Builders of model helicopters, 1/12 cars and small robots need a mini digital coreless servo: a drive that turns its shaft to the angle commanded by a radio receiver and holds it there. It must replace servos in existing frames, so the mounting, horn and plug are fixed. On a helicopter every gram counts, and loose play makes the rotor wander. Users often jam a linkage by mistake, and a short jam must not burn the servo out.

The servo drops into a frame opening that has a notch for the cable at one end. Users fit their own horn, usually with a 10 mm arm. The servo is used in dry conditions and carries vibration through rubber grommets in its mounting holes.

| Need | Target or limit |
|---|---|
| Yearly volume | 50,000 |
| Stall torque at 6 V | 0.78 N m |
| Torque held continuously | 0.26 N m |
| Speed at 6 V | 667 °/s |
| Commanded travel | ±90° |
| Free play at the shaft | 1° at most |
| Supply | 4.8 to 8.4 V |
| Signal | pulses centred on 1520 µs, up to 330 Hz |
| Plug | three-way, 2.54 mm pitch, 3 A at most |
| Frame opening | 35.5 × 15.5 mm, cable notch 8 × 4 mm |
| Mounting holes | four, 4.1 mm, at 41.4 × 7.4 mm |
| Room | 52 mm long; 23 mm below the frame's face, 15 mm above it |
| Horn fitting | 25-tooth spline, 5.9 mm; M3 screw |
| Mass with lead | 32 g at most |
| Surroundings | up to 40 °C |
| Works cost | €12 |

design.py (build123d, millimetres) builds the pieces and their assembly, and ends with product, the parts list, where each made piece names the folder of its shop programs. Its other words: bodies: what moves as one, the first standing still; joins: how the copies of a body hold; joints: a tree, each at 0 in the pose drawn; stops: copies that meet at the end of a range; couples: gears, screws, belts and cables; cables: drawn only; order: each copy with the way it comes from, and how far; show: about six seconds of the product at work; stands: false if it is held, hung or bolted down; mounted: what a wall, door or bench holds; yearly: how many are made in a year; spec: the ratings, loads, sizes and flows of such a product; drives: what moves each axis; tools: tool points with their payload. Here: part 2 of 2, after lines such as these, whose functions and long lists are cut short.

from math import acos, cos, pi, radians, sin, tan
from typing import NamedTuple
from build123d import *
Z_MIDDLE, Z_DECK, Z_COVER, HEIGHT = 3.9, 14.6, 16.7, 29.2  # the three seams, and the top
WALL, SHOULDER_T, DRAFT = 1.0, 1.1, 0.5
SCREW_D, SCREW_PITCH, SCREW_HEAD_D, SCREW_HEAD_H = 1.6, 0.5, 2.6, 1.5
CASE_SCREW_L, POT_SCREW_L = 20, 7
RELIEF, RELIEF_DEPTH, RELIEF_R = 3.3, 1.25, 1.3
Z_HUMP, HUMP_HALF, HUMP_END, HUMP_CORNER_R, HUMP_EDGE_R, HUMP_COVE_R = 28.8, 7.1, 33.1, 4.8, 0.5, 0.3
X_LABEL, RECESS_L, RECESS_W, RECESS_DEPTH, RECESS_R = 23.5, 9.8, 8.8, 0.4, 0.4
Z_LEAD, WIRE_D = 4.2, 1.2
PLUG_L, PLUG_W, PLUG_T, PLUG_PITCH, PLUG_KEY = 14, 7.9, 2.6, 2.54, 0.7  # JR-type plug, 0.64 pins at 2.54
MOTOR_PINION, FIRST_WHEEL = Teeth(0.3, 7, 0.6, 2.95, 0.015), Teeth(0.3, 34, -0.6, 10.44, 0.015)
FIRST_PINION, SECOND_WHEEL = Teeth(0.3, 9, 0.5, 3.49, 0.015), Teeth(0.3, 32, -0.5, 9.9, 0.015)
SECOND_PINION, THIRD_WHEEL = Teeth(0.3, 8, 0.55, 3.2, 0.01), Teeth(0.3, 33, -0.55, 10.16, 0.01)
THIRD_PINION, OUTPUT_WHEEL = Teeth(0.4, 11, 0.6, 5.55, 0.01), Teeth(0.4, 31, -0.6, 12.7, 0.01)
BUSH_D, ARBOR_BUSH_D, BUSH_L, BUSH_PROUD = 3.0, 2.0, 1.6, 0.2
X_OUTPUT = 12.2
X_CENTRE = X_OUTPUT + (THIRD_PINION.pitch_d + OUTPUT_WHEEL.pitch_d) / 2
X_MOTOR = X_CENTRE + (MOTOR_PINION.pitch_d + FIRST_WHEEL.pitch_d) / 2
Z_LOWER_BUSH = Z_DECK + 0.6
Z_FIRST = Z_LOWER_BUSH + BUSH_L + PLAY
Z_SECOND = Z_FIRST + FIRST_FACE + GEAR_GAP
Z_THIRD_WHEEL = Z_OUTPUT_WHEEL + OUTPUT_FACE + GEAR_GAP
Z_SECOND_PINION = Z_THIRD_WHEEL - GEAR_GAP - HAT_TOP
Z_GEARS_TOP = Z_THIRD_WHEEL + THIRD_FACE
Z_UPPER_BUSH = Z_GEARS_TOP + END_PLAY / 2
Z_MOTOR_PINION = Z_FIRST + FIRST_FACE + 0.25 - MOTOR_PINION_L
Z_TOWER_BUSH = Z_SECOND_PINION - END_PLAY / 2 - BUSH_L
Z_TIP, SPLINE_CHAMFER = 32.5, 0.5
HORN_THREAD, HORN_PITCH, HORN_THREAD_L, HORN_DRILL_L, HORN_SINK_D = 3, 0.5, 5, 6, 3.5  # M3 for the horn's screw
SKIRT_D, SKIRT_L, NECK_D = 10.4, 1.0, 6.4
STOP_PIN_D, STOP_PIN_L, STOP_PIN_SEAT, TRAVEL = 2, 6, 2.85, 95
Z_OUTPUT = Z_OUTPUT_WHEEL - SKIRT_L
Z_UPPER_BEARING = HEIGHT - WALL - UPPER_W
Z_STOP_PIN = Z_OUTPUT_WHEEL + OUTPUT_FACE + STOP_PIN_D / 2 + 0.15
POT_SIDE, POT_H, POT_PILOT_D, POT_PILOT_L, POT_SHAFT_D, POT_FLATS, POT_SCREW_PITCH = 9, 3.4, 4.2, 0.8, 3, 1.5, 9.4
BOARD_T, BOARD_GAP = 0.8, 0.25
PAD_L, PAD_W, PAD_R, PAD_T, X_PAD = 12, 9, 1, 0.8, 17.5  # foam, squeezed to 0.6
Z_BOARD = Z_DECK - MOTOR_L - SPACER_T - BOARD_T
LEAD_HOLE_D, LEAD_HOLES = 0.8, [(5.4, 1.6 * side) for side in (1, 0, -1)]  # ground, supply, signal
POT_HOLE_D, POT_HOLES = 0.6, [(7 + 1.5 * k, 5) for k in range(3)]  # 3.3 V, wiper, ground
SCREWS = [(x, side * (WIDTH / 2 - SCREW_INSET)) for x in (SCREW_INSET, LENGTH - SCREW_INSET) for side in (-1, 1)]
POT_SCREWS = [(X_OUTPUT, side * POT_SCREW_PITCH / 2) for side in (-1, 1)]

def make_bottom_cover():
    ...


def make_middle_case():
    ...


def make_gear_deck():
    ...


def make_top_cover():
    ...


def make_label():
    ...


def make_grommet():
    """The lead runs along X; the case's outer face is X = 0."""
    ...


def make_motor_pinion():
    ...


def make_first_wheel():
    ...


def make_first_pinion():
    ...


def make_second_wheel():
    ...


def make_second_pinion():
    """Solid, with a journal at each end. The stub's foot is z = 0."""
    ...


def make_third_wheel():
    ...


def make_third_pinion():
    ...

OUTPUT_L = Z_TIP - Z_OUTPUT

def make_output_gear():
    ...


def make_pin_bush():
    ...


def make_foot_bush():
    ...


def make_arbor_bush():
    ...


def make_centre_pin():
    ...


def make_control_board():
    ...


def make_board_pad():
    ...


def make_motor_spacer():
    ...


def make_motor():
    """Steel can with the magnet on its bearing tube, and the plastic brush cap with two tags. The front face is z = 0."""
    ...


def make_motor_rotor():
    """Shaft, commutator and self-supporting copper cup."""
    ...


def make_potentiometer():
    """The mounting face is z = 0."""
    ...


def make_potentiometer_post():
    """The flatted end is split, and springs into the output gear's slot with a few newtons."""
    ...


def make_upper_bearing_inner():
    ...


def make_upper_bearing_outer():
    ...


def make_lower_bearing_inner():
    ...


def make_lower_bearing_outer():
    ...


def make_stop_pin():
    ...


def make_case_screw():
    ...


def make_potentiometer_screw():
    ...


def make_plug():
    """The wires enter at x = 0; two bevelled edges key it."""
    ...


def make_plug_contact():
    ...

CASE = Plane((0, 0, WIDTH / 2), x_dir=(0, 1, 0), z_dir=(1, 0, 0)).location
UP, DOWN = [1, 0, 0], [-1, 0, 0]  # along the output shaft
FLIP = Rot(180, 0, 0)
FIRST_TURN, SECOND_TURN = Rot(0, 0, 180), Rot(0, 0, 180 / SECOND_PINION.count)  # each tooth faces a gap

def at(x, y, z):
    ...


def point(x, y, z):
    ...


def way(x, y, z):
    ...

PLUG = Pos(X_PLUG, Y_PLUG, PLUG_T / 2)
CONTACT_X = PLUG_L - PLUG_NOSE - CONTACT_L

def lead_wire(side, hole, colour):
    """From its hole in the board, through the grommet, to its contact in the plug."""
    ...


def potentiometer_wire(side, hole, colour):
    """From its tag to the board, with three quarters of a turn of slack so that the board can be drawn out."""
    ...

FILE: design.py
if __name__ == "__main__":
    arbor_bush, case_screw, pot_screw, contact = make_arbor_bush(), make_case_screw(), make_potentiometer_screw(), make_plug_contact()
    assembly = Compound(children=[
        CASE * make_middle_case(),  # Middle case-1
        CASE * make_bottom_cover(),  # Bottom cover-1
        CASE * make_gear_deck(),  # Gear deck-1
        CASE * make_top_cover(),  # Top cover-1
        at(X_LABEL, 0, Z_HUMP - RECESS_DEPTH) * make_label(),  # Label-1
        at(0, 0, Z_LEAD) * make_grommet(),  # Grommet-1
        *[at(x, y, RELIEF_DEPTH) * FLIP * case_screw for x, y in SCREWS],  # Case screw
        at(X_MOTOR, 0, Z_DECK) * make_motor(),  # Motor-1
        at(X_MOTOR, 0, Z_DECK) * make_motor_rotor(),  # Motor rotor-1
        at(X_MOTOR, 0, Z_MOTOR_PINION) * make_motor_pinion(),  # Motor pinion-1
        at(X_CENTRE, 0, Z_FIRST) * FIRST_TURN * make_first_wheel(),  # First wheel-1
        at(X_CENTRE, 0, Z_FIRST) * FIRST_TURN * make_first_pinion(),  # First pinion-1
        at(X_MOTOR, 0, Z_SECOND) * SECOND_TURN * make_second_wheel(),  # Second wheel-1
        at(X_MOTOR, 0, Z_SECOND_PINION) * SECOND_TURN * make_second_pinion(),  # Second pinion-1
        at(X_CENTRE, 0, Z_THIRD_WHEEL) * make_third_wheel(),  # Third wheel-1
        at(X_CENTRE, 0, Z_GEARS_TOP) * FLIP * make_third_pinion(),  # Third pinion-1
        at(X_OUTPUT, 0, Z_OUTPUT) * make_output_gear(),  # Output gear-1
        at(X_OUTPUT - NECK_D / 2 + STOP_PIN_SEAT, 0, Z_STOP_PIN) * Rot(0, -90, 0) * make_stop_pin(),  # Stop pin-1
        at(X_OUTPUT, 0, Z_OUTPUT) * make_lower_bearing_inner(),  # Lower bearing inner-1
        at(X_OUTPUT, 0, Z_OUTPUT) * make_lower_bearing_outer(),  # Lower bearing outer-1
        at(X_OUTPUT, 0, Z_UPPER_BEARING) * make_upper_bearing_inner(),  # Upper bearing inner-1
        at(X_OUTPUT, 0, Z_UPPER_BEARING) * make_upper_bearing_outer(),  # Upper bearing outer-1
        at(X_CENTRE, 0, Z_LOWER_BUSH) * make_foot_bush(),  # Foot bush-1
        at(X_CENTRE, 0, Z_UPPER_BUSH + BUSH_L) * FLIP * make_pin_bush(),  # Pin bush-1
        at(X_MOTOR, 0, Z_TOWER_BUSH) * arbor_bush,  # Arbor bush-1
        at(X_MOTOR, 0, Z_UPPER_BUSH + BUSH_L) * FLIP * arbor_bush,  # Arbor bush-2
        at(X_CENTRE, 0, Z_LOWER_BUSH) * make_centre_pin(),  # Centre pin-1
        at(X_OUTPUT, 0, Z_DECK) * make_potentiometer(),  # Potentiometer-1
        at(X_OUTPUT, 0, Z_DECK) * make_potentiometer_post(),  # Potentiometer post-1
        *[at(x, y, Z_DECK - POT_H) * FLIP * pot_screw for x, y in POT_SCREWS],  # Potentiometer screw
        at(0, 0, Z_BOARD) * make_control_board(),  # Control board-1
        at(X_MOTOR, 0, Z_BOARD + BOARD_T) * make_motor_spacer(),  # Motor spacer-1
        at(X_PAD, 0, WALL) * make_board_pad(),  # Board pad-1
        PLUG * make_plug(),  # Plug-1
        *[PLUG * Pos(CONTACT_X, side * PLUG_PITCH, 0) * contact for side in (1, 0, -1)],  # Plug contact
    ])


def made(folder, material, finish, **more):
    return {"folder": folder, "material": material, "finish": finish, **more}


def bought(name, material, finish, grams, **more):
    return {"bought": name, "material": material, "finish": finish, "grams": grams, **more}


def forming_thread(length):
    return [{"male": True, "d": SCREW_D, "pitch": -SCREW_PITCH, "from": [0, 0, 0], "to": [0, 0, -length]}]


def hinge(name, moves, x, z, **more):
    return {"name": name, "type": "hinge", "on": "case", "moves": moves, "at": point(x, 0, z), "axis": UP, **more}


def mesh(follows, drive, pinion_teeth, wheel_teeth, between):
    return {"follows": follows, "drive": drive, "ratio": -wheel_teeth.count / pinion_teeth.count, "between": between}


def put(*copies, way_in=UP, travel=20):
    return {"put": list(copies), "from": way_in, "travel": travel}


BLACK = "#3a3c44 plastic"
MOTOR = "coreless motor 13 x 12, knurled shaft 1, 6 V (8.4 V at most), 24500 rpm, 1.9 ohm, stall 7.2 mN m at 3.15 A"
POTENTIOMETER = "servo potentiometer 9 mm, 5k linear, 210 deg, split post with two flats"
UPPER_BEARING, LOWER_BEARING = "ball bearing MR106 6 x 10 x 2.5", "ball bearing MR95 5 x 9 x 2.5"
SERVO_PLUG = "JR servo plug, 3 crimp sockets at 2.54 mm, 8.4 V DC, 3 A"
STALL_TORQUE, SPEED = 0.78, 667  # N m, degrees a second
HORN_R = 10  # the user's horn, which is not sold with the servo
HORN_HOLE = point(X_OUTPUT - HORN_R, 0, Z_TIP)

product = {
    "name": "Mini digital coreless servo",
    "yearly": 50000,
    "pieces": {
        "Top cover": made("top_cover", "PA6-GF30", BLACK),
        "Gear deck": made("gear_deck", "PA6-GF30", BLACK),
        "Middle case": made("middle_case", "aluminium 6063-T6", "#f28a18 anodised aluminium"),
        "Bottom cover": made("bottom_cover", "PA6-GF30", BLACK),
        "Label": made("label", "PET", "#4a4c55 plastic"),
        "Grommet": made("grommet", "TPE", "black rubber"),
        "Motor pinion": made("motor_pinion", "brass C360", "brass"),
        "First wheel": made("first_wheel", "alloy steel 42CrMo4", "steel"),
        "First pinion": made("first_pinion", "case-hardening steel 16MnCr5", "steel"),
        "Second wheel": made("second_wheel", "alloy steel 42CrMo4", "steel"),
        "Second pinion": made("second_pinion", "case-hardening steel 16MnCr5", "steel"),
        "Third wheel": made("third_wheel", "case-hardening steel 16MnCr5", "steel"),
        "Third pinion": made("third_pinion", "case-hardening steel 16MnCr5", "steel"),
        "Output gear": made("output_gear", "case-hardening steel 16MnCr5", "nickel",
                            threads=[{"male": False, "d": HORN_THREAD, "pitch": HORN_PITCH, "from": [0, 0, OUTPUT_L], "to": [0, 0, OUTPUT_L - HORN_THREAD_L]}]),
        "Pin bush": made("pin_bush", "brass C360", "brass"),
        "Foot bush": made("foot_bush", "brass C360", "brass"),
        "Arbor bush": made("arbor_bush", "brass C360", "brass"),
        "Centre pin": made("centre_pin", "bearing steel 100Cr6", "steel"),
        "Control board": made("control_board", "FR4", "green plastic"),
        "Motor spacer": made("motor_spacer", "PET", "white plastic"),
        "Board pad": made("board_pad", "foam", "dark grey foam"),
        "Motor": bought(MOTOR, "steel, nickel plated", "nickel", 6.8),
        "Motor rotor": bought(MOTOR, "copper", "copper", 1.4),
        "Potentiometer": bought(POTENTIOMETER, "PBT-GF30", "black plastic", 0.6),
        "Potentiometer post": bought(POTENTIOMETER, "acetal (POM)", "black plastic", 0.1),
        "Upper bearing inner": bought(UPPER_BEARING, "bearing steel 100Cr6", "steel", 0.15),
        "Upper bearing outer": bought(UPPER_BEARING, "bearing steel 100Cr6", "steel", 0.4),
        "Lower bearing inner": bought(LOWER_BEARING, "bearing steel 100Cr6", "steel", 0.13),
        "Lower bearing outer": bought(LOWER_BEARING, "bearing steel 100Cr6", "steel", 0.37),
        "Stop pin": bought("hardened dowel pin ISO 8734 2 x 6", "hardened steel", "steel", 0.15),
        "Case screw": bought("thread-forming pan head screw 1.6 x 20, cross recess", "steel, nickel plated", "nickel", 0.3, threads=forming_thread(CASE_SCREW_L)),
        "Potentiometer screw": bought("thread-forming pan head screw 1.6 x 7, cross recess", "steel, nickel plated", "nickel", 0.13, threads=forming_thread(POT_SCREW_L)),
        "Plug": bought(SERVO_PLUG, "PA6", "black plastic", 0.2),
        "Plug contact": bought(SERVO_PLUG, "brass, gold plated", "gold", 0.06),
    },
    "bodies": {
        "case": ["Middle case-1"],
        "output": ["Output gear-1", "Stop pin-1", "Lower bearing outer-1", "Upper bearing inner-1", "Potentiometer post-1"],
        "third gear": ["Third wheel-1", "Third pinion-1"],
        "second gear": ["Second wheel-1", "Second pinion-1"],
        "first gear": ["First wheel-1", "First pinion-1"],
        "rotor": ["Motor rotor-1", "Motor pinion-1"],
    },
    "joins": [
        ["Motor-1", "Gear deck-1", "press"],  # by its nose
        ["Motor-1", "Middle case-1", "glue"],  # heat-conducting silicone
        ["Motor spacer-1", "Motor-1", "glue"],
        ["Control board-1", "Motor-1", "solder"],  # at the two tags, from the side of the bottom cover
        ["Board pad-1", "Bottom cover-1", "glue"],
        ["Label-1", "Top cover-1", "glue"],
        ["Foot bush-1", "Gear deck-1", "press"],
        ["Centre pin-1", "Foot bush-1", "press"],
        ["Pin bush-1", "Top cover-1", "press"],
        ["Arbor bush-1", "Gear deck-1", "press"],
        ["Arbor bush-2", "Top cover-1", "press"],
        ["Motor pinion-1", "Motor rotor-1", "press"],
        # The stubs' teeth carry the wheels' torque, and the deck and the cover keep the wheels on.
        ["First wheel-1", "First pinion-1", "press"],
        ["Second wheel-1", "Second pinion-1", "press"],
        ["Third wheel-1", "Third pinion-1", "press"],
        ["Stop pin-1", "Output gear-1", "press"],
        ["Potentiometer post-1", "Output gear-1", "press"],
        ["Lower bearing inner-1", "Gear deck-1", "press"],  # on crush ribs
        ["Upper bearing outer-1", "Top cover-1", "press"],  # in crush ribs
    ],
    "joints": [
        hinge("output", "output", X_OUTPUT, Z_UPPER_BEARING, range=[-TRAVEL, TRAVEL]),  # stop to stop; the controller has to keep 5 degrees off each
        hinge("third gear", "third gear", X_CENTRE, Z_THIRD_WHEEL),
        hinge("second gear", "second gear", X_MOTOR, Z_THIRD_WHEEL),
        hinge("first gear", "first gear", X_CENTRE, Z_SECOND),
        hinge("rotor", "rotor", X_MOTOR, Z_DECK),
    ],
    "stops": [{"joint": "output", "at": side * TRAVEL, "between": ["Stop pin-1", "Top cover-1"]} for side in (-1, 1)],
    # Backlash at the output, at nominal sizes: teeth 0.31, third gear and its pin 0.32, second gear 0.06, bearing seats 0.09; 0.8 degrees in all.
    "couples": [
        mesh("third gear", "output", THIRD_PINION, OUTPUT_WHEEL, ["Third pinion-1", "Output gear-1"]),
        mesh("second gear", "third gear", SECOND_PINION, THIRD_WHEEL, ["Second pinion-1", "Third wheel-1"]),
        mesh("first gear", "second gear", FIRST_PINION, SECOND_WHEEL, ["First pinion-1", "Second wheel-1"]),
        mesh("rotor", "first gear", MOTOR_PINION, FIRST_WHEEL, ["Motor pinion-1", "First wheel-1"]),
    ],
    "drives": [{"joint": "output", "by": ["Motor-1", "Motor rotor-1"], "rated": STALL_TORQUE / 3, "peak": STALL_TORQUE, "speed": SPEED, "brake": False}],
    "tools": [{"on": "Output gear-1", "at": HORN_HOLE, "payload_kg": 2.6}],  # held for good, a third of the stall load
    # Supply rail: 4.8 to 8.4 V from the receiver, about 8 mA at rest, 2.85 A at stall on 6 V, limited at 2.9 A; red and brown wires to J1.
    # Logic rail: 3.3 V, 5 mA, from the regulator U2; it feeds the controller U1, the comparator U4 and the potentiometer.
    # Motor: H-bridge Q1 to Q4 (30 V, 12 A) with the gate driver U3; it brakes between its 100 kHz pulses.
    # R9, R10, D1 and D2 turn each low side on late and off at once, so that no leg shorts the supply as it switches.
    # The shunt R4 and U4 cut each pulse at 2.9 A, on any supply and in a reversal, which also limits the torque.
    # The motor's tags are soldered into the board at M1. The resettable fuse F1, in series with them, holds 1.1 A and ends a lasting stall.
    # The rated 0.26 N m takes 0.85 A, which is 1.4 W in the winding.
    # Potentiometer: three wires to RV1; the wiper goes through a filter to the controller's converter.
    # Signal: yellow wire to J1; pulses centred on 1520 us at up to 330 Hz command +-90 degrees.
    # The position loop is the controller's firmware, which is not part of this design; the current limit and the fuse work without it.
    # There is no holding brake or stop button: the keyed plug is the disconnect.
    "cables": [
        *[lead_wire(*wire) for wire in zip((1, 0, -1), LEAD_HOLES, ("#5e3a38", "#d0202a", "#f0a838"))],
        *[potentiometer_wire(*wire) for wire in zip((1, 0, -1), POT_HOLES, ("red", "white", "black"))],
    ],
    "order": [
        put("Middle case-1"),
        {"group": "motor", "steps": [put("Motor-1", "Motor rotor-1"), put("Motor pinion-1"), put("Motor spacer-1", way_in=DOWN)]},
        {"group": "first gear", "steps": [put("First pinion-1"), put("First wheel-1", way_in=DOWN)]},
        {"group": "deck", "steps": [
            # The bare deck lies on an anvil for these presses; the punch bears on the bearing's inner ring.
            put("Gear deck-1"),
            put("Foot bush-1", "Arbor bush-1"),
            {"put": ["@first gear"], "path": [way(-0.6, 0, 0), way(0, 0, 15)]},
            put("Centre pin-1"),
            put("Lower bearing inner-1", "Lower bearing outer-1"),
            put("Potentiometer-1", "Potentiometer post-1", way_in=DOWN),
            put("Potentiometer screw-1", "Potentiometer screw-2", way_in=DOWN),
            put("@motor", way_in=DOWN)]},
        put("@deck"),  # the cradle is wetted with adhesive first
        put("Grommet-1", way_in=DOWN),
        put("Control board-1", way_in=DOWN),  # programmed at its test pads before the bottom cover goes on
        {"group": "second gear", "steps": [put("Second wheel-1"), put("Second pinion-1")]},
        put("@second gear"),
        # The punch stops on the gear's neck, so that the stop pin stands out as drawn whatever its length.
        {"group": "output", "steps": [put("Output gear-1"), put("Stop pin-1", way_in=way(-1, 0, 0))]},
        # A fork sets the post's flats along the case, and the stop pin points to the cable end; the bearing guides the slot onto the post.
        put("@output"),
        {"group": "third gear", "steps": [put("Third pinion-1"), put("Third wheel-1")]},
        put("@third gear"),
        # Teeth, pin and bushes take a PTFE-filled synthetic grease. The upper bearing is pressed into the loose cover by its outer ring.
        {"group": "top cover", "steps": [put("Top cover-1"), put("Pin bush-1", "Arbor bush-2", way_in=DOWN),
                                         put("Upper bearing outer-1", "Upper bearing inner-1", way_in=DOWN)]},
        put("@top cover"),
        {"group": "bottom cover", "steps": [put("Bottom cover-1"), put("Board pad-1")]},
        put("@bottom cover", way_in=DOWN),
        put("Case screw-1", "Case screw-2", "Case screw-3", "Case screw-4", way_in=DOWN, travel=25),
        put("Label-1"),
        # The plug is crimped on the lead, and comes in with the grommet and the board
        put("Plug-1", "Plug contact-1", "Plug contact-2", "Plug contact-3", way_in=[0, 0, 1]),
    ],
    "show": [
        {"move": {"output": 60}, "seconds": 1.0},
        {"move": {"output": -60}, "seconds": 1.3},
        {"move": {"output": 90}, "seconds": 1.3},
        {"move": {"output": -90}, "seconds": 1.5},
        {"move": {"output": 0}, "seconds": 1.0},
    ],
    "stands": False,  # in use it is screwed to a frame by its ears
    "mounted": ["Top cover-1"],
    "spec": {
        "grams": 28,
        "volts": 6,
        "mates": [["Output gear-1", "M3"]],
        "loads": [{"joint": "output", "newton_metres": STALL_TORQUE},
                  {"on": "Output gear-1", "newtons": 1000 * STALL_TORQUE / HORN_R, "way": [0, 0, -1], "at": HORN_HOLE}],
    },
}
